**Hand-over after the customer visit**

The customer builds network appliances that run two power supplies side by side. When one fails, a technician must replace it while the twin carries the load. They need a plug-in 300 W mains supply, 10,000 a year.

**Electrical**
- 100-240 V, 50/60 Hz in; 12 V within 5% at up to 25 A out.
- It shares the load with its twin, and goes in and out live without upsetting the 12 V bus.
- It rides through 16 ms without mains at full load.
- Safety to IEC 62368-1. Vent slots are 5 mm wide at most.

**The bay (fixed)**
- 102.4 mm wide and 42 mm high inside, with smooth walls.
- The host's header has two rows of 12 contacts at 4.2 mm pitch. Our mating face lies 229.5 mm behind the bay's mouth, on the centre line, 15.5 mm above our underside. Mating takes up to 100 N.
- The right-hand wall, seen from the front, has a slot 12 mm long and 6 mm high for holding the unit in. Its front edge is 10 mm behind the mouth and its centre 13 mm above the floor.

**Use**
- Everything is worked from the front, bare-handed and without tools.
- The grip takes a 100 N pull and leaves 20 mm for fingers. Releasing the unit takes under 30 N.
- The mains cord has a short C13 plug: outside the inlet its body is 25 mm long and 18 mm high at most, its neck 9 to 10 mm. It must not work loose, and the cord must come free by hand.
- Mass 1.4 kg at most.

**Cooling**
- Room air up to 35 °C enters at the front and leaves at the rear, no more than 20 K warmer. The bay's sides are closed.

**Cost and making**
- Works cost: 45 euros.
- We are a small power-supply maker. There is no money for plastic moulds or casting dies, and final assembly is by hand.

---

**What the brief comes down to**

Sizes run x forward from the rear wall, y from the centre line (positive to the right, seen from the front) and z up from the underside.

- Heat: I allow 65 W of loss at full load. A 15 K rise then needs 65 / (1.2 × 1005 × 0.015) = 3.6 l/s.
- Current: 25 A crosses the rear connector.
- Force: 100 N at the grip and 100 N at the connector.
- Height: 42 mm for everything, including play.

**Fitting a fan into 42 mm**

1. **A 40 mm fan stands in windows in the case.** Under two 1 mm skins it would fill all 42 mm and leave no play. A 30 mm fan fits inside but has only 56% of the area. So floor and cover are cut away over the fan, which lies 0.5 mm inside the skins of a case 41 mm high.

2. **The fan goes at the front.** At the rear, the connector's 52 mm opening leaves 24.8 mm on each side. In front, inlet, fan and switch sit side by side. The inlet stands upright, because its flange is 31 × 24 mm and this saves 7 mm of width.

3. **Power and air both run from front to rear.** Mains filter and boost stage lie behind the fan, then the capacitor, the transformer and the 12 V output. The primary heat sink stands right of the centre, the secondary one in the left lane.

**A case that slides and opens**

4. **Tray, cover and front panel are folded from 1 mm galvanised steel DX51D.** An extruded aluminium tube would need its windows and slots machined, and the board could not be lowered in. The steel weighs about 0.51 kg (65 cm³ × 7.85). At 1.5 mm it would add some 0.25 kg and break the mass limit. One grade and thickness serves all three pieces, which helps the cost.

5. **Screws lie flush.** The bay leaves 0.4 mm a side. The M2.5 countersinks are 5 mm wide over a 2.8 mm hole: at 120° they are 0.64 mm deep, while at 90° they would need 1.1 mm and cut through the sheet. Drawn collars give 1.9 mm of thread, about four turns.

6. **Air leaves through 31 slots, 2.2 mm wide.** There are 23 in the cover's 45° rear slope and eight in the rear wall, about 880 mm² in all. At 3.6 l/s the air leaves at 4.1 m/s.

**Pulling, holding and keeping the cord in**

7. **The handle shares the fan's screws.** It is a U of 6 mm stainless rod on the right-hand pair. The guard is clamped beneath it, so the panel needs no more holes. With 100 N at mid-span, treated as simply supported, the rod sees 100 × 32 / 4 / 21.2 = 38 MPa.

8. **A spring leaf holds the unit in the bay.** A sliding bolt with its own spring would mean more pieces to fit by hand. The leaf is 0.8 × 8 mm half-hard stainless 304, riveted inside the right wall. Its catch stands 2 mm out through a window. The panel's notch stops it after 4.3 mm, when the catch has drawn in about 2.6 mm. That takes 6 × 200,000 × 0.341 × 4.3 / (46² × 116) = 7 N sideways, and 7 × 54 / 0.853 gives about 450 MPa. Across the front rivet's hole, where 5.4 mm of width is left, 7 × 57 / 0.576 gives about 690 MPa. Half-hard strip yields at 760 MPa; the case's soft steel would stay bent. Repeated pressing isn't covered by so small a margin: the strip must widen at the rivets, or its fatigue be worked out, before release.

9. **A wire bail keeps the plug in.** A clamp shaped to the plug would need a mould. The 1.5 mm stainless wire turns in two brass posts on the left-hand fan screws. Its 8 mm throat springs over the 9 to 10 mm neck. It swings 136° between panel and handle.

**Getting 25 A out and 25 W away**

10. **Six contacts carry +12 V and six the return.** Each takes 25 / 6 = 4.2 A of its 9 A rating. The return contacts sit 1 mm inside the mouth, power 2 mm and the enable 4 mm. So the return makes first, and the output is enabled last.

11. **Schottky diodes rectify and isolate the output.** Driven MOSFETs would lose less but add parts and control. I take the cheaper way and accept 16 W in the rectifier and 9 W in the ORing diode, which keeps a dead unit from loading the bus.

12. **The secondary sink fills its lane.** It is 80 mm long with eight fins, 0.021 m² of fin face. At about 25 W/m²K, 25 W puts it 48 K above the air around it. I expect 85 to 95 °C with 35 °C intake.

13. **The bulk capacitor is 270 µF.** From 390 to 300 V it gives ½ × 270 µF × (390² − 300²) = 8.4 J. At about 345 W from the bus, that lasts 24 ms. A 220 µF part would last 20 ms, but only 15.8 ms if it were 20% low. The larger can costs more. It is 35 mm wide and only 25 mm high, which leaves 7 mm for its vent under the cover.

**How each piece is made**

- Tray, cover, panel: stamped and folded in dies, which asks for one bend radius and reliefs at the bends. The rear bends of tray and cover follow on a brake.
- Latch: stamped and bent from strip, then tumbled. It has plain rivet holes.
- Handle: bent rod, drilled, tapped and polished.
- Bail: wire bender, one radius throughout.
- Posts: hexagon bar, cross-drilled, turned, tapped and nickel-plated.
- Heat sinks: extruded 6063-T6, sawn, drilled and tapped. Fins taper and roots are round to spare the die.
- Liners and thermal pads: cut with steel-rule dies.
- Boards: FR4, the main one with 70 µm copper for the current.
- Bought: fan, guard, inlet, switch, lamps, connector, magnetics, semiconductors, clips and fasteners. No piece needs a mould of ours.

**Order of assembly**

1. Press seven standoffs and the earth stud into the tray. Stick in the floor liner and two cable clips. Rivet on the latch.
2. Screw the power devices to their sinks. Fit sinks, control card, magnetics and connector to the main board and solder; glue the chokes and the bulk capacitor.
3. Lower the board. Drive five board screws and two through the connector's ears. Stick two clips to the right wall.
4. Build the front: inlet, switch and lamps into the panel, then fan, guard, handle, posts and bail on four long screws.
5. Lower the front into the tray, screw it down, fix the earth lug and plug in the leads.
6. Stick the liner into the cover, lower it and drive ten screws.
7. Test insulation, earth and output.

**Check against the brief**

| Target | Verdict |
| --- | --- |
| 12 V within 5%, 100-240 V, 25 A | To be tested |
| Sharing with the twin | To be tested; the output is set to droop from about 12.35 to 11.75 V |
| Live swapping | To be tested; contacts make in sequence and a diode isolates the output |
| 16 ms without mains | Met by calculation when new: 24 ms nominal; with a capacitor 20% low, ½ × 216 µF × (390² − 300²) / 345 W = 19 ms. Missed with age: a further 20% loss leaves 15.6 ms, so the capacitor must grow to at least 280 µF |
| IEC 62368-1 | To be tested |
| Vent slots 5 mm | Met: 2.2 mm in the slots, 3.7 mm between the rings of the bought finger guard. Its centre is closed, because an open eye would leave 10.7 mm in front of the fan's hub; to be tested with the standard's probe |
| Bay 102.4 × 42 mm | Met: body 101.6 × 41 mm; only the catch stands out, into its slot |
| Header position | Met: 216 + 13.5 = 229.5 mm; centre 15.5 mm up |
| Mating force 100 N | To be tested; two ear screws take 50 N each into the tray |
| Bay slot | Met: the catch's square edge is 10.5 mm back and engages at least 1.2 mm |
| Front access, no tools | Met: latch, switch, inlet, bail and handle are all at the front and worked by hand |
| Grip 100 N | To be tested as an assembly; rod at 38 MPa |
| Finger room 20 mm | Met with the bail clear of the handle: 28.7 mm deep, 26 mm high. Left against the handle, the bail obstructs its left side; its stop must move clear of the grip |
| Release under 30 N | To be tested; about 13 N from the front with friction of 0.3 |
| Cord kept in, freed by hand | To be tested |
| 1.4 kg | Met: 1.2 kg as drawn, which leaves 0.2 kg for the boards' small parts, not in the model yet |
| Air 20 K warmer at most | To be tested; the fan gives 9.4 l/s free, and 2.7 l/s is needed |
| 45 euros | Not costed; served by one sheet thickness, Schottky diodes and bought units. Parts, labour and the dies' share at 10,000 a year have to be added up |

The weak spots are my own trade-offs. Efficiency is only about 300 / 365 = 82%. The secondary sink runs hot, and its diodes' junction temperatures have yet to be worked out. The bail reaches a plug little longer than the one specified. The handle's pull passes through the fan's plastic corners, and changing the fan means taking off handle and bail. Those corners need a creep calculation under clamping and pull, or metal sleeves round the screws, in holes drilled wider for them.

design.py (build123d, millimetres) builds the pieces and their assembly, and ends with product, the parts list, where each made piece names the folder of its shop programs. Its other words: bodies: what moves as one, the first standing still; joins: how the copies of a body hold; joints: a tree, each at 0 in the pose drawn; holds_by: the pair that keeps a setting, or hand, or load; stops: copies that meet at the end of a range; cables: drawn only; order: each copy with the way it comes from, and how far; show: about six seconds of the product at work; part_of: the larger machine; limbs: a latch, tab or flap that bends as part of its piece; yearly: how many are made in a year; spec: the ratings, loads, sizes and flows of such a product; tools: tool points with their payload. Part 1 of 2:

FILE: design.py
"""300 W hot-swap AC power module: 100-240 V in, 12 V at 25 A out. x runs from the rear wall to the handle."""
from math import atan, degrees, radians, sqrt, tan

from build123d import *


# Case
LENGTH, WIDTH, HEIGHT = 216, 101.6, 41
SHEET, BEND_R, RELIEF, GAP = 1, 1, 1, 0.2
SIDES = NEAR, FAR = -1, 1
OUTSIDE, INSIDE, MIDDLE = WIDTH / 2, WIDTH / 2 - SHEET, HEIGHT / 2
BEND = BEND_R + SHEET
NEST_PLAY = 0.1  # a side, between the walls and the flanges of cover and panel
NESTED = INSIDE - NEST_PLAY
SLOPE, REAR_WALL = 15, 21.5
SLOPE_LENGTH = SLOPE * sqrt(2)
COVER_TABS = {NEAR: [(59, 74.5), (155, 170.5), (208, LENGTH)], FAR: [(62.5, 78), (155, 170.5), (208, LENGTH)]}
SKIRT_START, SKIRT = 16.8, 11.5  # depth of the cover's skirts
SLOPE_TAB = [(2.5, BEND), (8, 9.5), (13, 9.5), (17, BEND)]  # tapered to clear the brake's punch
VENTS, VENT_PITCH, VENT_W, VENT_L, VENT_R = 23, 4, 2.2, 13.5, 0.8
REAR_VENTS, REAR_VENT_L = 4, 12
PANEL_FLANGE, PANEL_TAB = 9, 8

# Case screws, with shallow countersunk heads
HEAD_ANGLE, CASE_SCREW_L = 120, 4
HEADS = {3: 5.5, 2.5: 4.5}
COUNTERSINKS = {3: (6, 3.5), 2.5: (5, 2.8)}  # mouth, hole
COLLAR_H, M3_CLEAR = 0.9, 3.4
FRONT_SCREW_X, TOP_SCREW_Y, PANEL_SCREW_Z = LENGTH - 5, 36.5, 16
SKIRT_SCREW_X, SKIRT_SCREW_Z, SLOPE_SCREW = (36, 83, 185.5), 34, (11, 28.5)

# Fan, guard, handle and posts share the standard 40 mm fan's square of 32
FAN, FAN_L, FAN_HOLES, FAN_Y = 40, 28, 32, 5.5
FAN_PLAY, FAN_MOUTH, FAN_MOUTH_H = 0.5, 37, 32
FAN_X, FAN_WINDOW = LENGTH - SHEET - FAN_L, FAN + 2 * FAN_PLAY
GUARD_T, LOCK_WASHER_T = 1.6, 0.8
HANDLE_D, HANDLE_REACH, HANDLE_R, HANDLE_TAP, HANDLE_DRILL = 6, 31.7, 5.5, 6, 8
POST_AF, POST_L, POST_EYE, POST_EYE_D, POST_TAP, POST_DRILL = 6.35, 8, 5.4, 2, 5.8, 6.6
POST_CHAMFER_D, POST_CHAMFER_L = 5.6, 0.6
POST_X, POST_Y, HANDLE_Y = LENGTH + GUARD_T, FAN_Y - FAN_HOLES / 2, FAN_Y + FAN_HOLES / 2

# Cord bail for a short C13 plug (body up to 25 x 18, neck 9 to 10): lengths and directions seen from above
BAIL_D, BAIL_R, BAIL_END_Z, BAIL_LEG_Z, BAIL_SADDLE_Z = 1.5, 1.6, 18.5, 11.85, 6
BAIL_LEG, BAIL_FINGER, BAIL_HOOK, BAIL_SADDLE = 26.5, 17.8, 7.7, 14.5
BAIL_LEG_WAY, BAIL_FINGER_WAY, BAIL_HOOK_WAY, BAIL_SWING = -65, -125, 160, 136
BAIL_THROAT, BAIL_THROAT_AT = 8, 4  # it springs over the plug's neck

# Inlet (IEC 60320 C14), switch (standard 19.2 x 13 snap-in cut-out) and 3 mm lamps
INLET_Y, INLET_CUT, INLET_DEPTH, INLET_TAB = -29, (20, 27.5), 16, 7
INLET_PINS = {"live": (-2, 7), "neutral": (-2, -7), "earth": (2, 0)}
SWITCH_Y, SWITCH_Z, SWITCH_CUT, SWITCH_DEPTH, SWITCH_TAB_PITCH = 37.2, 29, (19.2, 13), 11, 7
SWITCH_PIVOT, SWITCH_THROW = 2, 20
LAMP_Y, LAMP_Z, LAMP_HOLE = (32, 39), 14, 3.1

# Bay latch in the far wall
LATCH_T, LATCH_W, LATCH_Z, LATCH_START, LATCH_ROOT, LATCH_END = 0.8, 8, 7.5, 151, 170, 219
THUMB_L, THUMB_W, THUMB_ANGLE = 14, 12, 45
LATCH_RIVET_X, CATCH_X, CATCH_OUT, CATCH_PLAY, LATCH_ROOM = (155, 167), (197.5, 205.5), 2, 0.7, 4.3
RIVET_D, RIVET_HOLE, UPSET_D, UPSET_H = 2.5, 2.6, 4, 1.2
LATCH_PRESS = round(degrees(atan(LATCH_ROOM / (LENGTH - LATCH_ROOT))), 1)

# Output connector: 2 x 12 contacts of the 4.2 mm power family
OUT_PITCH, OUT_WAYS, OUT_Z, OUT_REACH, OUT_SILO, OUT_SILO_L, OUT_BACK = 4.2, 12, 15.5, 13.5, 3.7, 7.8, 7
OUT_ROWS, OUT_LEAD_IN, EAR, EAR_T = (9, 14.5), 0.4, 10, 3
EARS = [(7.5, side * 30) for side in SIDES]  # screwed through the board to the tray
OUT_PINS = "RTN RTN RTN +12V +12V +12V - - FAULT - - - RTN RTN RTN +12V +12V +12V - - - ON - TACH"
CONTACT_SETBACK, EARLY_AND_LATE = 2, {"RTN": 1, "ON": 4}  # the return makes first, the enable last

# Boards, liners, earth stud and cable clips
BOARD_T, STANDOFF_H, STANDOFF_D, FILM, BOARD_HOLE = 1.6, 6, 4.2, 0.25, 3.2
BOARD_TOP = STANDOFF_H + BOARD_T
BOARD_REAR, BOARD_FRONT, BOARD_HALF, BOARD_NOTCH = 2.5, 178, 47.5, (149, 43.5)
BOARD_OUTLINE = [(BOARD_REAR, -BOARD_HALF), (BOARD_FRONT, -BOARD_HALF), (BOARD_FRONT, BOARD_NOTCH[1]), BOARD_NOTCH,
                 (BOARD_NOTCH[0], BOARD_HALF), (BOARD_REAR, BOARD_HALF)]
BOARD_R, LINER_FRONT = 1, FAN_X - 1
BOARD_SCREWS = [(111, -43), (173.5, -43), (90, -22), (91, 43), (144.5, 43)]
STANDOFFS = BOARD_SCREWS + EARS
CARD_L, CARD_H, CARD_PIN_Z, CARD_SETBACK = 40, 30, 4, 4
CARD_PINS = "RUN COMP VCC DRIVE CS PGND VSENSE GATE RETURN LINE"
EARTH_STUD, STUD_D, LUG_T, STAR_T = (191, -42), 4, 0.8, 0.5
MAINS_PLUG, FAN_PLUG, LAMP_PLUG = (173.5, -21.5), (44, 42), (28, 42)  # pin 1 of each
MAINS_PITCH, PLUG_PITCH = 7.92, 2.5
SLEEVE_D, CLIP_L, CLIP_WALL, CLIP_MOUTH = 5, 8, 0.8, 3.5
CLIP = SLEEVE_D + 2 * CLIP_WALL
WALL_CLIP_X, WALL_CLIP_Z, FLOOR_CLIP_X, FLOOR_CLIP_Y = (82, 160), 23, 181.5, (-20, 30)

# Heat sinks: extruded combs
SINK_WEB, SINK_FOOT, SINK_UNDERCUT = 4.5, 4, (3, 7)  # the undercut stands 2 from the bare leads
FIN_R, ROOT_R, FIN_TAPER = 0.4, 0.9, 0.15  # tapered fins and round roots spare the die's tongues
DEVICE_SCREW_Z, SINK_SCREW_Y, PAD_T, DEVICE_T, BRIDGE_T = 18.8, 10, 0.5, 5, 3.5
PRIMARY_COMB = (1, 4.4, [17] * 7)  # fin, pitch, and the reach of the foot and of each fin
SECONDARY_COMB = (1, 3.4, [22] * 6 + [19.5] * 3)  # it fills the near lane; the top fins clear the cover's screws
PRIMARY_SINK, PRIMARY_L, PRIMARY_FEET = Pos(130, 19, BOARD_TOP), 96, (-39, 39)
SECONDARY_SINK, SECONDARY_L, SECONDARY_FEET = Pos(57, -26, BOARD_TOP) * Rot(Z=180), 80, (-32, 0, 32)
PRIMARY_DEVICES = {"Q3": -39, "Q2": -21, "D2": -3, "Q1": 15, "D1": 36}
SECONDARY_DEVICES = {"D5": 11.5, "D6": 29.5}

# Large leaded parts: lead diameter and leads in the order of their numbers
LEAD_L, LEAD_PLAY, BULK_D, BULK_L = BOARD_T + 1.5, 0.3, 35, 25
TRANSFORMERS = {  # length, width, height, the core's thickness and its lift off the board
    "Main transformer": (35, 32, 31.4, 22, 1), "Auxiliary transformer": (18, 19, 18, 5, 2), "Gate transformer": (12.5, 11, 11, 7.5, 0.5)}
TO247 = [(-5.45, 0), (0, 0), (5.45, 0)]
LEADS = {
    "Bridge": (1.2, [(7.62 - 5.08 * i, 0) for i in range(4)]),
    "MOSFET": (1.3, TO247), "Boost diode": (1.3, TO247[::2]), "Rectifier": (1.5, TO247), "ORing diode": (1.5, TO247),
    "Filter choke": (0.9, [(5, 7.5), (-5, 7.5), (5, -7.5), (-5, -7.5)]),
    "Boost choke": (1, [(8, 5), (-8, -5)]),
    "Output choke": (2.5, [(8, -5), (-8, 5)]),
    "Main transformer": (1.4, [(16, -7.5), (16, 7.5)] + [(-16, 5 * i - 12.5) for i in range(6)]),
    "Auxiliary transformer": (0.7, [(7.75, 5 * i - 7.5) for i in range(4)] + [(-7.75, -5), (-7.75, 5)]),
    "Gate transformer": (0.7, [(-5, 2.5), (-5, -2.5), (5, 2.5), (5, -2.5)]),
    "Bulk capacitor": (1.7, [(5, 0), (-5, 0)]),
    "Card header": (0.7, [(2.54 * (i - 4.5), 0) for i in range(len(CARD_PINS.split()))]),
    "Output connector": (1.3, [(x, OUT_PITCH * (i - (OUT_WAYS - 1) / 2)) for x in OUT_ROWS for i in range(OUT_WAYS)]),
}
ON_PAD = -PAD_T - DEVICE_T / 2
SEATS = {  # reference: piece, place
    "D1": ("Bridge", PRIMARY_SINK * Pos(PRIMARY_DEVICES["D1"], -BRIDGE_T / 2)),
    "D2": ("Boost diode", PRIMARY_SINK * Pos(PRIMARY_DEVICES["D2"], ON_PAD)),
    **{q: ("MOSFET", PRIMARY_SINK * Pos(PRIMARY_DEVICES[q], ON_PAD)) for q in ("Q1", "Q2", "Q3")},
    "D5": ("Rectifier", SECONDARY_SINK * Pos(SECONDARY_DEVICES["D5"], ON_PAD)),
    "D6": ("ORing diode", SECONDARY_SINK * Pos(SECONDARY_DEVICES["D6"], ON_PAD)),
    "L1": ("Filter choke", Pos(137.5, -32.5, BOARD_TOP)),
    "L2": ("Filter choke", Pos(143.5, -6, BOARD_TOP) * Rot(Z=180)),
    "L3": ("Boost choke", Pos(165.5, -7, BOARD_TOP)),
    "L4": ("Output choke", Pos(33.5, -8, BOARD_TOP)),
    "T1": ("Main transformer", Pos(66, -3, BOARD_TOP)),
    "T2": ("Gate transformer", Pos(90.5, -3, BOARD_TOP)),
    "T3": ("Auxiliary transformer", Pos(60.5, 25, BOARD_TOP)),
    "C1": ("Bulk capacitor", Pos(115, -9.5, BOARD_TOP)),
    "J2": ("Output connector", Pos(0, 0, BOARD_TOP)),
    "J5": ("Card header", Pos(118, 38, BOARD_TOP)),
}

# Places of screws: z points out of the work
BASE, TOP = (Align.CENTER, Align.CENTER, Align.MIN), (Align.CENTER, Align.CENTER, Align.MAX)


def facing(x, y, z, way):
    return Location(Plane((x, y, z), x_dir=(0, 1, 0) if way[0] else (1, 0, 0), z_dir=way))


def on_walls(spots, sides=SIDES):
    return [facing(x, side * OUTSIDE, z, (0, side, 0)) for side in sides for x, z in spots]


COVER_SCREWS = on_walls([SLOPE_SCREW] + [(x, SKIRT_SCREW_Z) for x in SKIRT_SCREW_X])
PANEL_SCREWS = on_walls([(FRONT_SCREW_X, PANEL_SCREW_Z)])
LATCH_RIVETS = on_walls([(x, LATCH_Z) for x in LATCH_RIVET_X], [FAR])
TOP_SCREWS = [facing(FRONT_SCREW_X, side * TOP_SCREW_Y, HEIGHT, (0, 0, 1)) for side in SIDES]
FLOOR_SCREWS = [facing(FRONT_SCREW_X, side * TOP_SCREW_Y, 0, (0, 0, -1)) for side in SIDES]
FAN_CORNERS = [(y * FAN_HOLES / 2, z * FAN_HOLES / 2) for y in SIDES for z in SIDES]
SINK_FEET = [sink * Pos(x, SINK_SCREW_Y) for sink, feet in ((PRIMARY_SINK, PRIMARY_FEET), (SECONDARY_SINK, SECONDARY_FEET)) for x in feet]
BOARD_HOLES = STANDOFFS + [(foot.position.X, foot.position.Y) for foot in SINK_FEET]


def on_panel(y, z, x=LENGTH):
    return facing(x, y, z, (1, 0, 0))


# Features that several pieces share
def span(x0, x1, y0, y1, mode=Mode.ADD):
    """A rectangle from edge to edge."""
    with Locations(((x0 + x1) / 2, (y0 + y1) / 2)):
        Rectangle(abs(x1 - x0), abs(y1 - y0), mode=mode)


def edge(origin, out, into):
    """The mould line of a bend: y points out over the edge, z into the metal."""
    return Plane(origin, x_dir=Vector(out).cross(Vector(into)), z_dir=into)


def setback(angle, t=SHEET):
    return (BEND_R + t) * tan(radians(angle / 2))


def fold(line, outline, angle=90, t=SHEET):
    """An edge flange with its bend and reliefs. The outline (along, height) starts and ends on the bend. Gives the flange's plane."""
    start, end = sorted((outline[0][0], outline[-1][0]))
    back = setback(angle, t)
    with BuildSketch(line) as room:
        span(start, end, -back, BEND)
        span(start - RELIEF, start, -back - t / 2, BEND)
        span(end, end + RELIEF, -back - t / 2, BEND)
    extrude(room.sketch, t, mode=Mode.SUBTRACT)
    with BuildSketch(Plane(line.from_local_coords((0, -back, 0)), line.x_dir, -line.y_dir)) as section:
        span(start, end, 0, t)
    revolve(section.sketch, Axis(line.from_local_coords((0, -back, BEND_R + t)), line.x_dir), angle)
    plane = Plane(line.location * Rot(X=angle))
    with BuildSketch(plane) as flange:
        Polygon(*outline, align=None)
    extrude(flange.sketch, t)
    return plane


def tab(start, end, height, root=BEND):
    return [(start, root), (start, height), (end, height), (end, root)]


def countersink(places, d):
    mouth, hole = COUNTERSINKS[d]
    with Locations(*places):
        CounterSinkHole(hole / 2, mouth / 2, SHEET, HEAD_ANGLE)


def collar(places, d, play=0):
    """A drawn and tapped collar in the sheet that lies behind the case's skin."""
    with Locations(*[place * Pos(Z=-SHEET - play) for place in places]):
        Cylinder((d + SHEET) / 2, SHEET + COLLAR_H, align=TOP)
        Hole(d / 2, SHEET + COLLAR_H)


def leads(piece, rise=1):
    d, spots = LEADS[piece]
    with Locations(*[(x, y, -LEAD_L) for x, y in spots]):
        Cylinder(d / 2, LEAD_L + rise, align=BASE)


def barbs(half, width):
    """Two snap arms on a body that goes through the panel, at y = -half and half."""
    with BuildSketch(Plane.YZ) as arms:
        for s in SIDES:
            Polygon((s * half, -SHEET), (s * (half + 0.6), -SHEET), (s * half, -6), align=None)
    extrude(arms.sketch, width / 2, both=True)


# Made pieces
def make_tray():
    with BuildPart() as tray:
        with BuildSketch():
            span(BEND, LENGTH, BEND - OUTSIDE, OUTSIDE - BEND)
            span(FAN_X - FAN_PLAY, LENGTH, FAN_Y - FAN_WINDOW / 2, FAN_Y + FAN_WINDOW / 2, Mode.SUBTRACT)
            with Locations(*STANDOFFS):
                Circle(STANDOFF_D / 2, mode=Mode.SUBTRACT)
            with Locations(EARTH_STUD):
                Circle(STUD_D / 2, mode=Mode.SUBTRACT)
        extrude(amount=SHEET)
        corner, end = BEND + SHEET / 2, SHEET + GAP
        for side in SIDES:
            wall = [(corner, BEND), (corner, BEND + RELIEF), (end, BEND + RELIEF), (end, HEIGHT - SLOPE + end), (SLOPE, HEIGHT)]
            for start, stop in COVER_TABS[side]:
                wall += [(start - GAP, HEIGHT), (start - GAP, HEIGHT - SHEET), (stop + GAP, HEIGHT - SHEET), (stop + GAP, HEIGHT)]
            wall[-2:] = [(LENGTH, HEIGHT - SHEET), (LENGTH, BEND)]
            fold(edge((0, side * OUTSIDE, 0), (0, side, 0), (0, 0, 1)), [(side * x, z) for x, z in wall])
        notch, sill = OUT_WAYS * OUT_PITCH / 2 + 0.8, OUT_Z - OUT_PITCH - 0.8
        half = [(OUTSIDE - corner, BEND), (OUTSIDE - corner, BEND + RELIEF), (OUTSIDE, BEND + RELIEF), (OUTSIDE, REAR_WALL),
                (notch, REAR_WALL), (notch, sill)]
        rear = fold(edge((0, 0, 0), (-1, 0, 0), (0, 0, 1)), half + [(-y, z) for y, z in half[::-1]])
        with BuildSketch(rear):
            with Locations(*[(side * (VENTS - REAR_VENTS) * VENT_PITCH / 2, (REAR_WALL + BEND) / 2) for side in SIDES]):
                with GridLocations(VENT_PITCH, 0, REAR_VENTS, 1):
                    RectangleRounded(VENT_W, REAR_VENT_L, VENT_R)
        extrude(amount=SHEET, mode=Mode.SUBTRACT)
        with BuildSketch(Plane.XZ.offset(-OUTSIDE)) as window:  # for the catch
            top = LATCH_Z + LATCH_W / 2
            span(CATCH_X[0] - CATCH_PLAY, CATCH_X[1] + CATCH_PLAY, top - CATCH_PLAY, top + BEND_R + LATCH_T + CATCH_PLAY)
            fillet(window.vertices(), 0.5)
        extrude(amount=SHEET, mode=Mode.SUBTRACT)
        countersink(COVER_SCREWS + PANEL_SCREWS + LATCH_RIVETS, 2.5)
        countersink(FLOOR_SCREWS, 3)
    return tray.part


def make_cover():
    back, neck = setback(45), NESTED - BEND - SHEET / 2
    with BuildPart() as cover:
        with BuildSketch(Plane.XY.offset(HEIGHT)):
            span(SLOPE + back, LENGTH, -OUTSIDE, OUTSIDE)
            span(FAN_X - FAN_PLAY, LENGTH, FAN_Y - FAN_WINDOW / 2, FAN_Y + FAN_WINDOW / 2, Mode.SUBTRACT)
        extrude(amount=-SHEET)
        for side in SIDES:
            starts = [SKIRT_START] + [stop + RELIEF for _, stop in COVER_TABS[side]]
            for start, (stop, _) in zip(starts, COVER_TABS[side]):
                fold(edge((0, side * NESTED, HEIGHT), (0, side, 0), (0, 0, -1)), tab(-side * start, -side * (stop - RELIEF), SKIRT))
        half = [(neck, back), (neck, SLOPE_TAB[0][0]), (NESTED, SLOPE_TAB[0][0]), (NESTED, SLOPE_LENGTH)]
        slope = fold(edge((SLOPE, 0, HEIGHT), (-1, 0, 0), (0, 0, -1)), half + [(-y, v) for y, v in half[::-1]], 45)
        for side in SIDES:
            line = edge(slope.from_local_coords((side * NESTED, 0)), side * slope.x_dir, slope.z_dir)
            fold(line, [(-side * v, depth) for v, depth in SLOPE_TAB])
        lip = HEIGHT - SLOPE - REAR_WALL - GAP
        fold(edge(slope.from_local_coords((0, SLOPE_LENGTH)), slope.y_dir, slope.z_dir), tab(-NESTED, NESTED, lip, back), 45)
        with BuildSketch(slope):
            with Locations((0, SLOPE_LENGTH / 2)), GridLocations(VENT_PITCH, 0, VENTS, 1):
                RectangleRounded(VENT_W, VENT_L, VENT_R)
        extrude(amount=SHEET, mode=Mode.SUBTRACT)
        countersink(TOP_SCREWS, 3)
        collar(COVER_SCREWS, 2.5, NEST_PLAY)
    return cover.part


def make_front_panel():
    low, high, half = SHEET, HEIGHT - SHEET, NESTED - BEND_R - GAP
    fan_side = {side: FAN_Y + side * (FAN_WINDOW / 2 + RELIEF) for side in SIDES}
    latch_side = INSIDE - LATCH_T - LATCH_ROOM
    with BuildSketch() as mouth:  # flat at top and bottom, where the panel is narrowest
        Circle(FAN_MOUTH / 2)
        Rectangle(FAN_MOUTH, FAN_MOUTH_H, mode=Mode.INTERSECT)
    with BuildPart() as panel:
        with BuildSketch(Plane.YZ.offset(LENGTH)):
            span(-half, half, low, high)
            span(latch_side, half, low, PANEL_SCREW_Z - PANEL_TAB / 2, Mode.SUBTRACT)
            with Locations((FAN_Y, MIDDLE)):
                add(mouth.sketch, mode=Mode.SUBTRACT)
                with Locations(*FAN_CORNERS):
                    Circle(M3_CLEAR / 2, mode=Mode.SUBTRACT)
            with Locations((INLET_Y, MIDDLE)):
                RectangleRounded(*INLET_CUT, 0.5, mode=Mode.SUBTRACT)
            with Locations((SWITCH_Y, SWITCH_Z)):
                RectangleRounded(*SWITCH_CUT, 0.5, mode=Mode.SUBTRACT)
            with Locations(*[(y, LAMP_Z) for y in LAMP_Y]):
                Circle(LAMP_HOLE / 2, mode=Mode.SUBTRACT)
        extrude(amount=-SHEET)
        for side in SIDES:
            fold(edge((LENGTH, side * NESTED, PANEL_SCREW_Z), (0, side, 0), (-1, 0, 0)), tab(-PANEL_TAB / 2, PANEL_TAB / 2, PANEL_FLANGE))
            fold(edge((LENGTH, 0, high), (0, 0, 1), (-1, 0, 0)), tab(-fan_side[side], -side * half, PANEL_FLANGE))
            fold(edge((LENGTH, 0, low), (0, 0, -1), (-1, 0, 0)), tab(fan_side[side], min(side * half, latch_side), PANEL_FLANGE))
        collar(TOP_SCREWS + FLOOR_SCREWS, 3)
        collar(PANEL_SCREWS, 2.5, NEST_PLAY)
    return panel.part

def make_latch():
    bend, top = BEND_R + LATCH_T, LATCH_Z + LATCH_W / 2
    reach = LATCH_T + SHEET + CATCH_OUT
    with BuildPart() as latch:
        with BuildSketch(Plane.XZ.offset(-INSIDE)):
            span(LATCH_START, LATCH_END, top - LATCH_W, top)
        extrude(amount=LATCH_T)
        back = setback(THUMB_ANGLE, LATCH_T)  # the pad slants inward, so that a thumb presses it from the front
        half = [(LATCH_W / 2, back), (LATCH_W / 2, 2), (THUMB_W / 2, 4), (THUMB_W / 2, THUMB_L - 1), (THUMB_W / 2 - 1, THUMB_L)]
        fold(edge((LATCH_END, INSIDE, LATCH_Z), (1, 0, 0), (0, -1, 0)), half + [(-z, v) for z, v in half[::-1]], THUMB_ANGLE, LATCH_T)
        ramp = [(CATCH_X[0], bend), (CATCH_X[1] - 1.5, reach), (CATCH_X[1], reach), (CATCH_X[1], bend)]
        fold(edge((0, INSIDE - LATCH_T, top + bend), (0, 0, 1), (0, 1, 0)), [(-x, y) for x, y in ramp], t=LATCH_T)
        with Locations(*LATCH_RIVETS):
            Hole(RIVET_HOLE / 2, SHEET + LATCH_T)
    return latch.part


def rod(points, d, radius):
    """Round stock bent through the points."""
    with BuildPart() as bent:
        with BuildLine() as path:
            FilletPolyline(*points, radius=radius)
        with BuildSketch(Plane(points[0], z_dir=Vector(points[1]) - Vector(points[0]))):
            Circle(d / 2)
        sweep(path=path.wire())
    return bent.part


HANDLE_PATH = [(0, 0, FAN_HOLES / 2), (HANDLE_REACH, 0, FAN_HOLES / 2), (HANDLE_REACH, 0, -FAN_HOLES / 2), (0, 0, -FAN_HOLES / 2)]


def make_handle():
    with BuildPart() as handle:
        add(rod(HANDLE_PATH, HANDLE_D, HANDLE_R))
        with Locations(*[facing(*end, (-1, 0, 0)) for end in HANDLE_PATH[::3]]):
            Hole(1.5, HANDLE_TAP)  # M3
            Hole(1.25, HANDLE_DRILL)
    return handle.part


def bail_path():
    step = lambda length, way: Vector(length, 0).rotate(Axis.Z, way)
    knee = step(BAIL_LEG, BAIL_LEG_WAY)
    knuckle = knee + step(BAIL_FINGER, BAIL_FINGER_WAY)
    tip, saddle = knuckle + step(BAIL_HOOK, BAIL_HOOK_WAY), knuckle - step(BAIL_SADDLE, BAIL_FINGER_WAY)
    upper = [(0, 0, BAIL_END_Z), (0, 0, BAIL_LEG_Z)] + [(p.X, p.Y, BAIL_LEG_Z) for p in (knee, knuckle, tip)]
    throat = knuckle - step(BAIL_THROAT_AT, BAIL_FINGER_WAY)
    upper += [(p.X, p.Y, (BAIL_THROAT + BAIL_D) / 2 if p is throat else BAIL_SADDLE_Z) for p in (tip, knuckle, throat, saddle)]
    return upper + [(x, y, -z) for x, y, z in upper[::-1]]


def make_bail():
    return rod(bail_path(), BAIL_D, BAIL_R)


def make_post():
    with BuildPart() as post:
        with BuildSketch():
            RegularPolygon(POST_AF / 2, 6, major_radius=False)
        extrude(amount=POST_L)
        with BuildSketch(Plane.XZ):
            face, rim = POST_CHAMFER_D / 2, POST_CHAMFER_D / 2 + POST_CHAMFER_L / tan(radians(30))
            Polygon((0, 0), (face, 0), (rim, POST_CHAMFER_L), (rim, POST_L - POST_CHAMFER_L), (face, POST_L), (0, POST_L), align=None)
        revolve(axis=Axis.Z, mode=Mode.INTERSECT)
        Cylinder(1.5, POST_TAP, align=BASE, mode=Mode.SUBTRACT)  # M3, full thread into the eye
        Cylinder(1.25, POST_DRILL, align=BASE, mode=Mode.SUBTRACT)
        with Locations(Pos(Z=POST_EYE) * Rot(X=90)):
            Hole(POST_EYE_D / 2)
    return post.part


def sink_section(fin, pitch, reaches):
    """(y, z): the devices lie on y = 0, the foot on z = 0."""
    height = SINK_FOOT + (len(reaches) - 1) * pitch
    points = [(0, height), (0, SINK_UNDERCUT[1]), (SINK_UNDERCUT[0], 0), (reaches[0], 0)]
    for i, (below, above) in enumerate(zip(reaches, reaches[1:])):
        low = SINK_FOOT + i * pitch
        points += [(below, low), (SINK_WEB, low + FIN_TAPER), (SINK_WEB, low + pitch - fin - FIN_TAPER), (above, low + pitch - fin)]
    with BuildSketch() as comb:
        Polygon(*points, (reaches[-1], height), align=None)
        at_root = lambda corner: abs(corner.X - SINK_WEB) < FIN_TAPER
        fillet([corner for corner in comb.vertices() if not at_root(corner)], FIN_R)
        fillet(comb.vertices().filter_by(at_root), ROOT_R)
    return comb.sketch


def heat_sink(comb, length, devices, feet):
    with BuildPart() as sink:
        with BuildSketch(Plane.YZ):
            add(sink_section(*comb))
        extrude(amount=length / 2, both=True)
        with Locations(*[facing(x, 0, DEVICE_SCREW_Z, (0, -1, 0)) for x in devices.values()]):
            Hole(1.5, SINK_WEB + 1.5)  # M3
        with Locations(*[facing(x, SINK_SCREW_Y, 0, (0, 0, -1)) for x in feet]):
            Hole(1.5, SINK_FOOT + FIN_TAPER)  # M3
    return sink.part


def make_primary_sink():
    return heat_sink(PRIMARY_COMB, PRIMARY_L, PRIMARY_DEVICES, PRIMARY_FEET)


def make_secondary_sink():
    return heat_sink(SECONDARY_COMB, SECONDARY_L, SECONDARY_DEVICES, SECONDARY_FEET)


def make_thermal_pad():
    with BuildPart() as pad:
        with BuildSketch():
            with Locations((0, -5)):
                RectangleRounded(17.5, 25, 1)
            Circle(BOARD_HOLE / 2, mode=Mode.SUBTRACT)
        extrude(amount=PAD_T)
    return pad.part


def make_floor_liner():
    with BuildPart() as liner:
        with BuildSketch() as film:
            span(BEND, LINER_FRONT, BEND - OUTSIDE, OUTSIDE - BEND)
            fillet(film.vertices(), 2)
            with Locations(*STANDOFFS):
                Circle(STANDOFF_D / 2 + 0.3, mode=Mode.SUBTRACT)
        extrude(amount=FILM)
    return liner.part


def make_cover_liner():
    with BuildPart() as liner:
        with BuildSketch() as film:
            span(SKIRT_START, LINER_FRONT - 3, -BOARD_HALF, BOARD_HALF)
            fillet(film.vertices(), 2)
        extrude(amount=FILM)
    return liner.part


def make_main_board():
    with BuildPart() as board:
        with BuildSketch() as bare:
            Polygon(*BOARD_OUTLINE, align=None)
            fillet(bare.vertices(), BOARD_R)
            with Locations(*BOARD_HOLES):
                Circle(BOARD_HOLE / 2, mode=Mode.SUBTRACT)
            for piece, seat in SEATS.values():
                d, spots = LEADS[piece]
                with Locations(*[Pos(Z=-BOARD_TOP) * seat * Pos(spot) for spot in spots]):
                    Circle((d + LEAD_PLAY) / 2, mode=Mode.SUBTRACT)
        extrude(amount=BOARD_T)
    return board.part


def make_control_card():
    d, spots = LEADS["Card header"]
    with BuildPart() as card:
        with BuildSketch():
            with Locations((0, CARD_H / 2)):
                RectangleRounded(CARD_L, CARD_H, BOARD_R)
            with Locations(*[(x, CARD_PIN_Z) for x, _ in spots]):
                Circle((d + LEAD_PLAY) / 2, mode=Mode.SUBTRACT)
        extrude(amount=BOARD_T)
    return card.part


# Bought units
def make_fan_frame():
    """The air leaves at z = 0."""
    with BuildPart() as frame:
        with BuildSketch():
            RectangleRounded(FAN, FAN, 3)
        extrude(amount=FAN_L)
        with BuildSketch(Plane.XY.offset(3), Plane.XY.offset(16.5)):  # pockets between barrel and screw bosses
            Rectangle(FAN, FAN - 12.4)
            Rectangle(FAN - 12.4, FAN)
            Circle(21, mode=Mode.SUBTRACT)
        extrude(amount=8.5, mode=Mode.SUBTRACT)
        with BuildSketch(Plane.XY.offset(7.5)):  # windows in the bosses
            Rectangle(FAN, FAN)
            Circle(21, mode=Mode.SUBTRACT)
        extrude(amount=4, mode=Mode.SUBTRACT)
        Hole(19)
        with Locations(*FAN_CORNERS):
            Hole(M3_CLEAR / 2)
        Cylinder(10, 5, align=BASE)  # motor base, struts and bearing tube
        with PolarLocations(14.5, 4, 45):
            Box(10, 1.5, 4, align=BASE)
        Cylinder(4, 20, align=BASE)
    return frame.part


def make_fan_rotor():
    with BuildPart() as rotor:
        with Locations((0, 0, 16)), PolarLocations(14, 5):
            Box(11, 0.9, 17, rotation=(-40, 0, 0))
        Cylinder(18.4, FAN_L, align=BASE, mode=Mode.INTERSECT)
        with Locations((0, 0, 5.5)):
            Cylinder(10, 20.5, align=BASE)
        fillet(rotor.edges().sort_by(Axis.Z)[-1], 2)
        Cylinder(4.05, 20.05, align=BASE, mode=Mode.SUBTRACT)
    return rotor.part


def make_fan_guard():
    with BuildPart() as guard:
        with Locations((0, 0, GUARD_T / 2)):
            for radius in (6, 11, 16):
                Torus(radius, 0.65)
            Cylinder(6, 1)  # closed centre, in front of the fan's hub
            with PolarLocations(13, 4, 45):
                Cylinder(0.75, 16, rotation=(0, 90, 0))
        with Locations(*FAN_CORNERS):
            Cylinder(3.2, GUARD_T, align=BASE)
            Hole(M3_CLEAR / 2)
    return guard.part


def make_inlet():
    """IEC 60320 C14: recess 24.25 x 16.3, pins 2 x 4, earth 3 longer."""
    flange, recess = 3.7, 17
    with BuildPart() as inlet:
        with BuildSketch():
            RectangleRounded(24, 31, 1)
        extrude(amount=flange)
        with BuildSketch():
            RectangleRounded(INLET_CUT[0] - GAP, INLET_CUT[1] - GAP, 1)
        extrude(amount=-INLET_DEPTH)
        barbs((INLET_CUT[1] - GAP) / 2, 8)
        with BuildSketch(Plane.XY.offset(flange)) as mouth:
            Rectangle(16.3, 24.25)
            chamfer(mouth.vertices().group_by(Axis.X)[-1], 4.5)
        extrude(amount=-recess, mode=Mode.SUBTRACT)
        for pole, spot in INLET_PINS.items():
            with Locations((*spot, flange - recess)):
                Box(4, 2, 15 if pole == "earth" else 12, align=BASE)
            with Locations((*spot, -INLET_DEPTH)):
                Box(4, 0.8, INLET_TAB, align=TOP)  # solder tabs, each with an eye for the wire
            with Locations((*spot, 2 - INLET_DEPTH - INLET_TAB)):
                Cylinder(1, 0.8, rotation=(90, 0, 0), mode=Mode.SUBTRACT)
    return inlet.part


def make_switch_body():
    with BuildPart() as body:
        Box(15, 21, 2, align=BASE)
        Box(SWITCH_CUT[1] - GAP, SWITCH_CUT[0] - GAP, SWITCH_DEPTH, align=TOP)
        fillet(body.edges().filter_by(Axis.Z), 0.5)
        barbs((SWITCH_CUT[0] - GAP) / 2, 4)
        with Locations((0, 0, -8)):
            Box(10.2, 14, 10, align=BASE, mode=Mode.SUBTRACT)
        with Locations((0, 0, -SWITCH_DEPTH)), GridLocations(0, SWITCH_TAB_PITCH, 1, 2):
            Box(4.8, 0.8, 6, align=TOP)
    return body.part


def make_switch_paddle():
    """It rocks about x."""
    with BuildPart() as paddle:
        for z, size in ((4, (10, 6)), (7, (10, 4.8)), (13.6, (8.5, 4))):
            with BuildSketch(Plane.XY.offset(z)):
                Rectangle(*size)
        loft(ruled=True)
        fillet(paddle.edges().group_by(Axis.Z)[-1], 0.8)
        Cylinder(5.5, 10, rotation=(0, 90, 0))
    return paddle.part


def make_lamp():
    with BuildPart() as lamp:
        Cylinder(1.5, 5.2, align=BASE)
        fillet(lamp.edges().sort_by(Axis.Z)[-1], 1.4)
        Cylinder(1.9, 1, align=BASE)
        with GridLocations(PLUG_PITCH, 0, 2, 1):
            Box(0.5, 0.5, 4, align=TOP)
    return lamp.part


def make_output_connector():  # housing and contacts as one solid
    d, spots = LEADS["Output connector"]
    middle, width = OUT_Z - BOARD_TOP, OUT_WAYS * OUT_PITCH
    with BuildPart() as connector:
        with BuildSketch(Plane.XZ):
            span(OUT_SILO_L - OUT_REACH, OUT_BACK, middle - OUT_PITCH, middle + OUT_PITCH)
            span(BOARD_REAR, OUT_BACK, 0, middle)  # foot
        extrude(amount=width / 2, both=True)
        with Locations(*EARS):
            Box(EAR, EAR, EAR_T, align=BASE)
            Hole(BOARD_HOLE / 2)
        with BuildSketch(Plane.YZ.offset(-OUT_REACH)):
            with Locations((0, middle)), GridLocations(OUT_PITCH, OUT_PITCH, OUT_WAYS, 2):
                RectangleRounded(OUT_SILO, OUT_SILO, 0.5)
        extrude(amount=OUT_SILO_L)
        chamfer(connector.edges().group_by(Axis.X)[0], OUT_LEAD_IN)
        for (x, y), pin in zip(spots, OUT_PINS.split()):  # mouths, contacts and right-angle tails
            z = middle + OUT_PITCH * (OUT_ROWS.index(x) - 0.5)
            with Locations(facing(-OUT_REACH, y, z, (1, 0, 0))):
                Box(2.4, 2.4, EARLY_AND_LATE.get(pin, CONTACT_SETBACK), align=BASE, mode=Mode.SUBTRACT)
                Box(1.2, 1.2, OUT_SILO_L, align=BASE, mode=Mode.SUBTRACT)
            add(rod([(OUT_BACK, y, z), (x, y, z), (x, y, -LEAD_L)], d, 1.2))
    return connector.part


# Bought parts of the circuit
def power_package(piece, width=16, t=DEVICE_T, low=4, high=25):
    """TO-247, unless other sizes are given; its back lies toward +y."""
    with BuildPart() as device:
        with BuildSketch(Plane.XZ):
            span(-width / 2, width / 2, low, high)
            with Locations((0, DEVICE_SCREW_Z)):
                Circle(M3_CLEAR / 2, mode=Mode.SUBTRACT)
        extrude(amount=t / 2, both=True)
        leads(piece, low)
    return device.part


def toroid(piece, d, t, turn=0):
    """A wound ring that stands on a base plate."""
    with BuildPart() as choke:
        with Locations(Pos(Z=d / 2 + 1) * Rot(Z=turn) * Rot(X=90)):
            Cylinder(d / 2, t)
            Hole(d / 6)
        fillet(choke.edges().filter_by(GeomType.CIRCLE), d / 7)
        Box(d - 4, t, 2, rotation=(0, 0, turn), align=BASE)
        leads(piece)
    return choke.part


def transformer(piece):
    """A taped ferrite core round an upright winding, on its bobbin."""
    length, width, height, core, lift = TRANSFORMERS[piece]
    with BuildPart() as unit:
        Box(length, width - 2, lift + 2, align=BASE)
        with Locations((0, 0, lift)):
            Box(core, width, height - lift, align=BASE)
        with Locations((0, 0, height / 4)):
            Cylinder(0.42 * min(length, width), 0.6 * height, align=BASE)
        leads(piece)
    return unit.part


def make_bulk_capacitor():
    with BuildPart() as capacitor:
        Cylinder(BULK_D / 2, BULK_L, align=BASE)
        fillet(capacitor.edges().filter_by(GeomType.CIRCLE), 1)
        leads("Bulk capacitor")
    return capacitor.part


def make_card_header():
    d, spots = LEADS["Card header"]
    with BuildPart() as header:
        with Locations((0, CARD_SETBACK - 1.25, CARD_PIN_Z)):
            Box(2.54 * len(spots), 2.5, 2.5)
        for x, _ in spots:
            add(rod([(x, CARD_SETBACK + LEAD_L, CARD_PIN_Z), (x, 0, CARD_PIN_Z), (x, 0, -LEAD_L)], d, 1))
    return header.part


# Fasteners
def cross_recess(z, size):
    with BuildSketch(Plane.XY.offset(z)) as cross:
        Rectangle(size, size / 4)
        Rectangle(size / 4, size)
    extrude(cross.sketch, -size / 3, mode=Mode.SUBTRACT)


def sunk_head(d):
    """Half the section of a countersunk head; z = 0 is the case's skin."""
    drop = lambda across: (across - COUNTERSINKS[d][0]) / 2 / tan(radians(HEAD_ANGLE / 2))
    return (0, drop(HEADS[d])), (HEADS[d] / 2, drop(HEADS[d])), (d / 2, drop(d))


def case_screw(d):
    with BuildPart() as screw:
        with BuildSketch(Plane.XZ):
            Polygon(*sunk_head(d), (d / 2, -CASE_SCREW_L), (0, -CASE_SCREW_L), align=None)
        revolve(axis=Axis.Z)
        cross_recess(0, 0.85 * d)
    return screw.part


def make_latch_rivet():  # as set
    grip = SHEET + LATCH_T
    with BuildPart() as rivet:
        with BuildSketch(Plane.XZ):
            Polygon(*sunk_head(RIVET_D), (RIVET_D / 2, -grip), (0, -grip), align=None)
        revolve(axis=Axis.Z)
        with Locations((0, 0, -grip)):
            Cylinder(UPSET_D / 2, UPSET_H, align=TOP)
    return rivet.part


def pan_screw(length):
    """ISO 7045 M3."""
    with BuildPart() as screw:
        Cylinder(2.8, 2.4, align=BASE)
        fillet(screw.edges().sort_by(Axis.Z)[-1], 1.2)
        Cylinder(1.5, length, align=TOP)
        cross_recess(2.4, 3)
    return screw.part


def button_screw(length):
    """ISO 7380 M3: its low head stays 2.5 from the floor."""
    with BuildPart() as screw:
        Cylinder(2.85, 1.65, align=BASE)
        fillet(screw.edges().sort_by(Axis.Z)[-1], 1.4)
        Cylinder(1.5, length, align=TOP)
        with BuildSketch(Plane.XY.offset(1.65)):
            RegularPolygon(1, 6, major_radius=False)
        extrude(amount=-1.1, mode=Mode.SUBTRACT)
    return screw.part


def ring(outside, bore, height):  # washers without slit or teeth, standoffs and stud without their clinching heads
    with BuildPart() as washer:
        Cylinder(outside / 2, height, align=BASE)
        if bore:
            Hole(bore / 2)
    return washer.part


def make_earth_lug():
    with BuildPart() as lug:
        Cylinder(4, LUG_T, align=BASE)
        with Locations((0, 5)):
            Box(3, 6, LUG_T, align=BASE)
        with Locations((0, 9.5, 1.8)):
            Cylinder(1.8, 7, rotation=(90, 0, 0))
        Hole(2.15)
    return lug.part


def hex_nut(d, flats):
    """ISO 4032."""
    with BuildPart() as nut:
        with BuildSketch():
            RegularPolygon(flats / 2, 6, major_radius=False)
            Circle(d / 2, mode=Mode.SUBTRACT)
        extrude(amount=0.8 * d)
    return nut.part


def make_cable_clip():
    """Its foot sticks on z = 0; a sleeve snaps in from above and lies along x."""
    with BuildPart() as clip:
        with BuildSketch(Plane.YZ):
            span(-CLIP / 2, CLIP / 2, 0, CLIP)
            span(-CLIP_MOUTH / 2, CLIP_MOUTH / 2, CLIP / 2, CLIP, Mode.SUBTRACT)
            with Locations((0, CLIP / 2)):
                Circle(SLEEVE_D / 2, mode=Mode.SUBTRACT)
        extrude(amount=CLIP_L / 2, both=True)
    return clip.part


SEAT = {ref: seat for ref, (_, seat) in SEATS.items()}
ON_SINKS = [*PRIMARY_DEVICES, *SECONDARY_DEVICES]
PADDED = [ref for ref in ON_SINKS if ref != "D1"]
BAIL_PIVOT = (POST_X + POST_EYE, POST_Y, MIDDLE)

if __name__ == "__main__":
    top_screw, side_screw, short_screw, device_screw, fan_screw = case_screw(3), case_screw(2.5), pan_screw(6), pan_screw(10), pan_screw(35)
    post, lamp, pad, mosfet = make_post(), make_lamp(), make_thermal_pad(), power_package("MOSFET")
    standoff, lock_washer, filter_choke = ring(STANDOFF_D, 3, STANDOFF_H), ring(6.2, 3.1, LOCK_WASHER_T), toroid("Filter choke", 23, 13, 90)
    behind_fan = [facing(FAN_X, FAN_Y + y, MIDDLE + z, (-1, 0, 0)) for y, z in FAN_CORNERS]
    switch = on_panel(SWITCH_Y, SWITCH_Z) * Rot(Z=90)
    on_device = lambda ref, y: SEAT[ref] * facing(0, y, DEVICE_SCREW_Z, (0, -1, 0))
    on_devices = [on_device(ref, -(BRIDGE_T if ref == "D1" else DEVICE_T) / 2) for ref in ON_SINKS]
    under_board, on_board = [foot * Pos(Z=-BOARD_T) * Rot(X=180) for foot in SINK_FEET], [Pos(*spot, BOARD_TOP) for spot in BOARD_SCREWS]
    on_ears, sink_screw = [Pos(*spot, BOARD_TOP + EAR_T) for spot in EARS], button_screw(6)
    on_washer, toothed_washer, clip = Pos(Z=LOCK_WASHER_T), ring(8, 4.3, STAR_T), make_cable_clip()
    clips = [Pos(FLOOR_CLIP_X, y, SHEET + FILM) * Rot(Z=90) for y in FLOOR_CLIP_Y] + [facing(x, INSIDE, WALL_CLIP_Z, (0, -1, 0)) for x in WALL_CLIP_X]
    assembly = Compound(children=[
        Location() * make_tray(),  # Tray-1
        Location() * make_cover(),  # Cover-1
        Location() * make_front_panel(),  # Front panel-1
        Location() * make_latch(),  # Latch-1
        *[place * make_latch_rivet() for place in LATCH_RIVETS],  # Latch rivet
        Pos(POST_X, HANDLE_Y, MIDDLE) * make_handle(),  # Handle-1
        *[on_panel(POST_Y, MIDDLE + s * FAN_HOLES / 2, POST_X) * post for s in SIDES],  # Post
        Pos(BAIL_PIVOT) * make_bail(),  # Bail-1

        on_panel(FAN_Y, MIDDLE, FAN_X) * make_fan_frame(),  # Fan-1
        on_panel(FAN_Y, MIDDLE, FAN_X) * make_fan_rotor(),  # Fan rotor-1
        on_panel(FAN_Y, MIDDLE) * make_fan_guard(),  # Fan guard-1
        on_panel(INLET_Y, MIDDLE) * make_inlet(),  # Inlet-1
        switch * make_switch_body(),  # Switch-1
        switch * Pos(Z=-SWITCH_PIVOT) * Rot(X=-SWITCH_THROW / 2) * make_switch_paddle(),  # Switch paddle-1
        *[on_panel(y, LAMP_Z, LENGTH - SHEET - 1) * lamp for y in LAMP_Y],  # Lamp
        Pos(Z=SHEET) * make_floor_liner(),  # Floor liner-1
        Pos(Z=HEIGHT - SHEET - FILM) * make_cover_liner(),  # Cover liner-1
        Pos(Z=STANDOFF_H) * make_main_board(),  # Main board-1
        SEAT["J5"] * facing(0, CARD_SETBACK + BOARD_T, 0, (0, -1, 0)) * make_control_card(),  # Control card-1
        SEAT["J5"] * make_card_header(),  # Card header-1
        SEAT["J2"] * make_output_connector(),  # Output connector-1
        PRIMARY_SINK * make_primary_sink(),  # Primary heat sink-1
        SECONDARY_SINK * make_secondary_sink(),  # Secondary heat sink-1
        *[on_device(ref, -ON_PAD) * pad for ref in PADDED],  # Thermal pad
        SEAT["D1"] * power_package("Bridge", 22, BRIDGE_T, 4.5, 23),  # Bridge-1
        *[SEAT[ref] * mosfet for ref in ("Q1", "Q2", "Q3")],  # MOSFET
        SEAT["D2"] * power_package("Boost diode"),  # Boost diode-1
        SEAT["D5"] * power_package("Rectifier"),  # Rectifier-1
        SEAT["D6"] * power_package("ORing diode"),  # ORing diode-1
        *[SEAT[ref] * filter_choke for ref in ("L1", "L2")],  # Filter choke
        SEAT["L3"] * toroid("Boost choke", 28, 17),  # Boost choke-1
        SEAT["L4"] * toroid("Output choke", 28, 17),  # Output choke-1
        SEAT["T1"] * transformer("Main transformer"),  # Main transformer-1
        SEAT["T2"] * transformer("Gate transformer"),  # Gate transformer-1
        SEAT["T3"] * transformer("Auxiliary transformer"),  # Auxiliary transformer-1
        SEAT["C1"] * make_bulk_capacitor(),  # Bulk capacitor-1
        *[place * on_washer * device_screw for place in on_devices],  # Device screw
        *[place * on_washer * sink_screw for place in under_board],  # Sink screw
        *[Pos(spot) * standoff for spot in STANDOFFS],  # Standoff
        *[place * on_washer * short_screw for place in on_board],  # Board screw
        *[place * on_washer * device_screw for place in on_ears],  # Connector screw
        Pos(EARTH_STUD) * ring(STUD_D, 0, 8),  # Earth stud-1
        *[Pos(*EARTH_STUD, z) * toothed_washer for z in (SHEET, SHEET + STAR_T + LUG_T)],  # Toothed washer
        Pos(*EARTH_STUD, SHEET + STAR_T) * make_earth_lug(),  # Earth lug-1
        Pos(*EARTH_STUD, SHEET + 2 * STAR_T + LUG_T) * hex_nut(STUD_D, 7),  # Earth nut-1
        *[place * clip for place in clips],  # Cable clip
        *[place * lock_washer for place in behind_fan + on_devices + under_board + on_board + on_ears],  # Lock washer
        *[place * on_washer * fan_screw for place in behind_fan],  # Fan screw
        *[place * top_screw for place in TOP_SCREWS + FLOOR_SCREWS],  # Top screw
        *[place * side_screw for place in PANEL_SCREWS + COVER_SCREWS],  # Side screw
    ])


def copies(name, first=1, last=None):
    return [f"{name}-{i}" for i in range(first, (last or first) + 1)]


def made(name, material, finish):
    return {name: {"folder": name.lower().replace(" ", "_"), "material": material, "finish": finish}}


def bought(name, finish, grams, **more):
    return {"bought": name, "finish": finish, "grams": grams, **more}


def case_thread(d, pitch):
    return [{"male": True, "d": d, "pitch": pitch, "from": [0, 0, -1], "to": [0, 0, -CASE_SCREW_L]}]


def put(names, way, travel):
    return {"put": names, "from": way, "travel": travel}


def lead(colour, d, *points):
    """A wire through (point, direction) pairs."""
    return {"d": d, "finish": f"{colour} plastic", "through": [["case", list(point), list(way)] for point, way in points]}


def beside(run, shift):
    return [(Vector(point) + Vector(shift), way) for point, way in run]


UP, DOWN, FORE, AFT, NEARER, FARTHER = (0, 0, 1), (0, 0, -1), (1, 0, 0), (-1, 0, 0), (0, -1, 0), (0, 1, 0)
FAN_UNIT = "fan 40 x 28, 12 V 6 W 20 CFM 300 Pa, ball bearings, with tachometer"
SWITCH_UNIT = "snap-in paddle switch 21 x 15, 250 V 6 A"
GLUED = [*copies("Filter choke", 1, 2), "Boost choke-1", "Output choke-1", "Bulk capacitor-1"]
SOLDERED = GLUED + ["Main transformer-1", "Gate transformer-1", "Auxiliary transformer-1", "Output connector-1"]
ON_PRIMARY, ON_SECONDARY = ["Bridge-1", "Boost diode-1", *copies("MOSFET", 1, 3)], ["Rectifier-1", "ORing diode-1"]

# Wiring
# The leads are soldered and sleeved at inlet, switch and lamps and end in plugs on the headers; joints and plugs are left out
INLET_END = {pole: (LENGTH - INLET_DEPTH - INLET_TAB + 2, INLET_Y + y, MIDDLE + z) for pole, (y, z) in INLET_PINS.items()}
SWITCH_END = {s: (LENGTH - SWITCH_DEPTH - 5, SWITCH_Y + s * SWITCH_TAB_PITCH / 2, SWITCH_Z) for s in SIDES}
PLUG_Z, FLOOR_Z, WALL_Y = BOARD_TOP + 7, SHEET + FILM + CLIP / 2, INSIDE - CLIP / 2
# Two sleeves with walls of 0.5, which are reinforced insulation by themselves: the switch's leads cross on the floor,
# under the fan's jet and away from the boost choke; the 12 V leads pass the whole mains side along the far wall
MAINS_RUN = [((FLOOR_CLIP_X + 2, -30, 12), DOWN), ((FLOOR_CLIP_X, FLOOR_CLIP_Y[0] - CLIP_L / 2, FLOOR_Z), FARTHER),
             ((FLOOR_CLIP_X, FLOOR_CLIP_Y[1] + CLIP_L / 2, FLOOR_Z), FARTHER), ((FLOOR_CLIP_X + 2, SWITCH_Y + 2, 12), UP), ((FAN_X, SWITCH_Y, 25), (1, 0, 1))]
LOW_RUN = [((196, WALL_Y - 3, 17), AFT), ((180, WALL_Y, WALL_CLIP_Z), AFT), ((56, WALL_Y, WALL_CLIP_Z), AFT)]
IN_SLEEVE = [Vector(0, 0, 0)] + [Vector(0, 1.1, 0).rotate(Axis.X, 60 * i) for i in range(6)]
WIRES = [
    lead("black", SLEEVE_D, *MAINS_RUN), lead("black", SLEEVE_D, *LOW_RUN),
    lead("brown", 2, (INLET_END["live"], AFT), *beside(MAINS_RUN, (1, 0, 0)), (SWITCH_END[NEAR], FORE)),
    lead("brown", 2, ((*MAINS_PLUG, PLUG_Z), UP), ((BOARD_FRONT, -25, 30), FORE), *beside(MAINS_RUN, (-1, 0, 0)), (SWITCH_END[FAR], FORE)),
    lead("blue", 2, (INLET_END["neutral"], AFT), ((FAN_X, -35, 20), UP), ((BOARD_FRONT, -33, 30), AFT), ((MAINS_PLUG[0], MAINS_PLUG[1] - MAINS_PITCH, PLUG_Z), DOWN)),
    lead("#8fb82a", 2.4, (INLET_END["earth"], AFT), ((EARTH_STUD[0] - 2, -22, 11), DOWN), ((EARTH_STUD[0], EARTH_STUD[1] + 13, SHEET + STAR_T + 1.8), NEARER)),
    *[lead(colour, 1, ((FAN_X + 14, FAN_Y + FAN / 2, 18 + 1.1 * i), FARTHER), *beside(LOW_RUN, IN_SLEEVE[i]),
           ((FAN_PLUG[0] + PLUG_PITCH * i, FAN_PLUG[1], PLUG_Z), DOWN)) for i, colour in enumerate(("black", "red", "yellow"))],
    *[lead(("red", "black")[i % 2], 1, ((LENGTH - 6, LAMP_Y[i // 2] + PLUG_PITCH * (i % 2 - 0.5), LAMP_Z), AFT), *beside(LOW_RUN, IN_SLEEVE[3 + i]),
           ((LAMP_PLUG[0] + PLUG_PITCH * i, LAMP_PLUG[1], PLUG_Z), DOWN)) for i in range(4)],
]

product = {
    "name": "300 W AC hot-swap power supply",
    "yearly": 10000,
    "part_of": "network appliance",
    "pieces": {
        **made("Tray", "galvanised steel DX51D", "zinc steel"),
        **made("Cover", "galvanised steel DX51D", "zinc steel"),
        **made("Front panel", "galvanised steel DX51D", "zinc steel"),
        **made("Latch", "stainless steel 304", "stainless steel"),  # half-hard strip, yield 760 MPa
        **made("Handle", "stainless steel 304", "chrome"),  # mirror-polished, not plated
        **made("Post", "brass C360", "nickel"),
        **made("Bail", "stainless steel 304", "stainless steel"),  # hard-drawn wire
        **made("Primary heat sink", "aluminium 6063-T6", "aluminium"),
        **made("Secondary heat sink", "aluminium 6063-T6", "aluminium"),
        **made("Thermal pad", "silicone", "grey rubber"),  # ceramic-filled on glass cloth, 3 W/mK
        **made("Floor liner", "PET", "black plastic"),  # both liners: self-adhesive insulating film, VTM-0
        **made("Cover liner", "PET", "black plastic"),
        **made("Main board", "FR4", "green"),
        **made("Control card", "FR4", "green"),
        "Fan": bought(FAN_UNIT, "black plastic", 32, material="PBT-GF30 V0"),
        "Fan rotor": bought(FAN_UNIT, "black plastic", 14, material="PBT-GF30 V0"),
        "Fan guard": bought("wire finger guard 40 mm with closed centre", "chrome", 5, material="steel"),
        "Inlet": bought("IEC 60320 C14 snap-in inlet with solder tabs, 250 V 10 A", "black plastic", 10, material="PA6 V0"),
        "Switch": bought(SWITCH_UNIT, "black plastic", 4, material="PA6 V0"),
        "Switch paddle": bought(SWITCH_UNIT, "black plastic", 1, material="PA6 V0"),
        "Lamp": {"bought": "LED 3", "finish": "green plastic"},
        "Output connector": bought("right-angle power connector 2 x 12, pitch 4.2, 9 A a contact, with screw ears and sequenced contacts", "white plastic", 19,
                                   material="PA6 V0"),
        "Card header": bought("right-angle pin header 1 x 10, pitch 2.54", "black plastic", 1),
        "Bridge": bought("bridge rectifier GBU8J, 600 V 8 A, loss 6 W", "black plastic", 4),
        "MOSFET": bought("MOSFET TO-247, 600 V 20 A, loss 4 W", "black plastic", 6),
        "Boost diode": bought("ultrafast diode TO-247, 600 V 15 A, loss 2 W", "black plastic", 6),
        "Rectifier": bought("dual Schottky diode TO-247, 100 V 60 A, loss 16 W", "black plastic", 6),
        "ORing diode": bought("dual Schottky diode TO-247, 30 V 80 A, loss 9 W", "black plastic", 6),
        "Filter choke": bought("common-mode choke 2 x 6 mH, 4 A", "copper", 18),
        "Boost choke": bought("toroidal choke 600 uH, 4 A, 8 A peak", "copper", 48),
        "Output choke": bought("toroidal choke 15 uH, 30 A, 40 A peak", "copper", 52),
        "Main transformer": bought("ferrite transformer PQ32/30, 40 : 4 turns, 100 kHz, reinforced insulation", "#d9b520 plastic", 85),
        "Gate transformer": bought("gate drive transformer EP10, 1 : 1", "#d9b520 plastic", 4),
        "Auxiliary transformer": bought("flyback transformer EE19, 15 V and 12 V at 0.7 A, reinforced insulation", "#d9b520 plastic", 11),
        "Bulk capacitor": bought("snap-in electrolytic capacitor 270 uF 450 V, 35 x 25", "#4a2620 plastic", 41),
        "Device screw": {"bought": "ISO7045 M3x10"},
        "Sink screw": {"bought": "ISO7380 M3x6"},
        "Connector screw": {"bought": "ISO7045 M3x10"},
        "Board screw": {"bought": "ISO7045 M3x6"},
        "Fan screw": {"bought": "ISO7045 M3x35"},
        "Lock washer": bought("spring lock washer DIN 127 M3", "zinc steel", 0.1, material="spring steel"),
        "Standoff": {"bought": "STANDOFF M3x6"},
        "Earth stud": {"bought": "STUD M4x8"},
        "Toothed washer": bought("toothed washer DIN 6798 M4", "zinc steel", 0.2, material="spring steel"),
        "Earth lug": bought("ring terminal M4 for the earth wire", "tin", 0.8, material="copper"),
        "Earth nut": {"bought": "ISO4032 M4"},
        "Cable clip": bought("self-adhesive cable clip for 5 mm", "white plastic", 0.4, material="PA6 V0"),
        "Latch rivet": bought("solid countersunk rivet 2.5 x 5, 120 degree head", "zinc steel", 0.2, material="cold-heading steel C10C", set=True),
        "Top screw": bought("countersunk cross-head screw M3 x 4, 120 degree head, locking patch", "zinc steel", 0.3, material="steel", threads=case_thread(3, 0.5)),
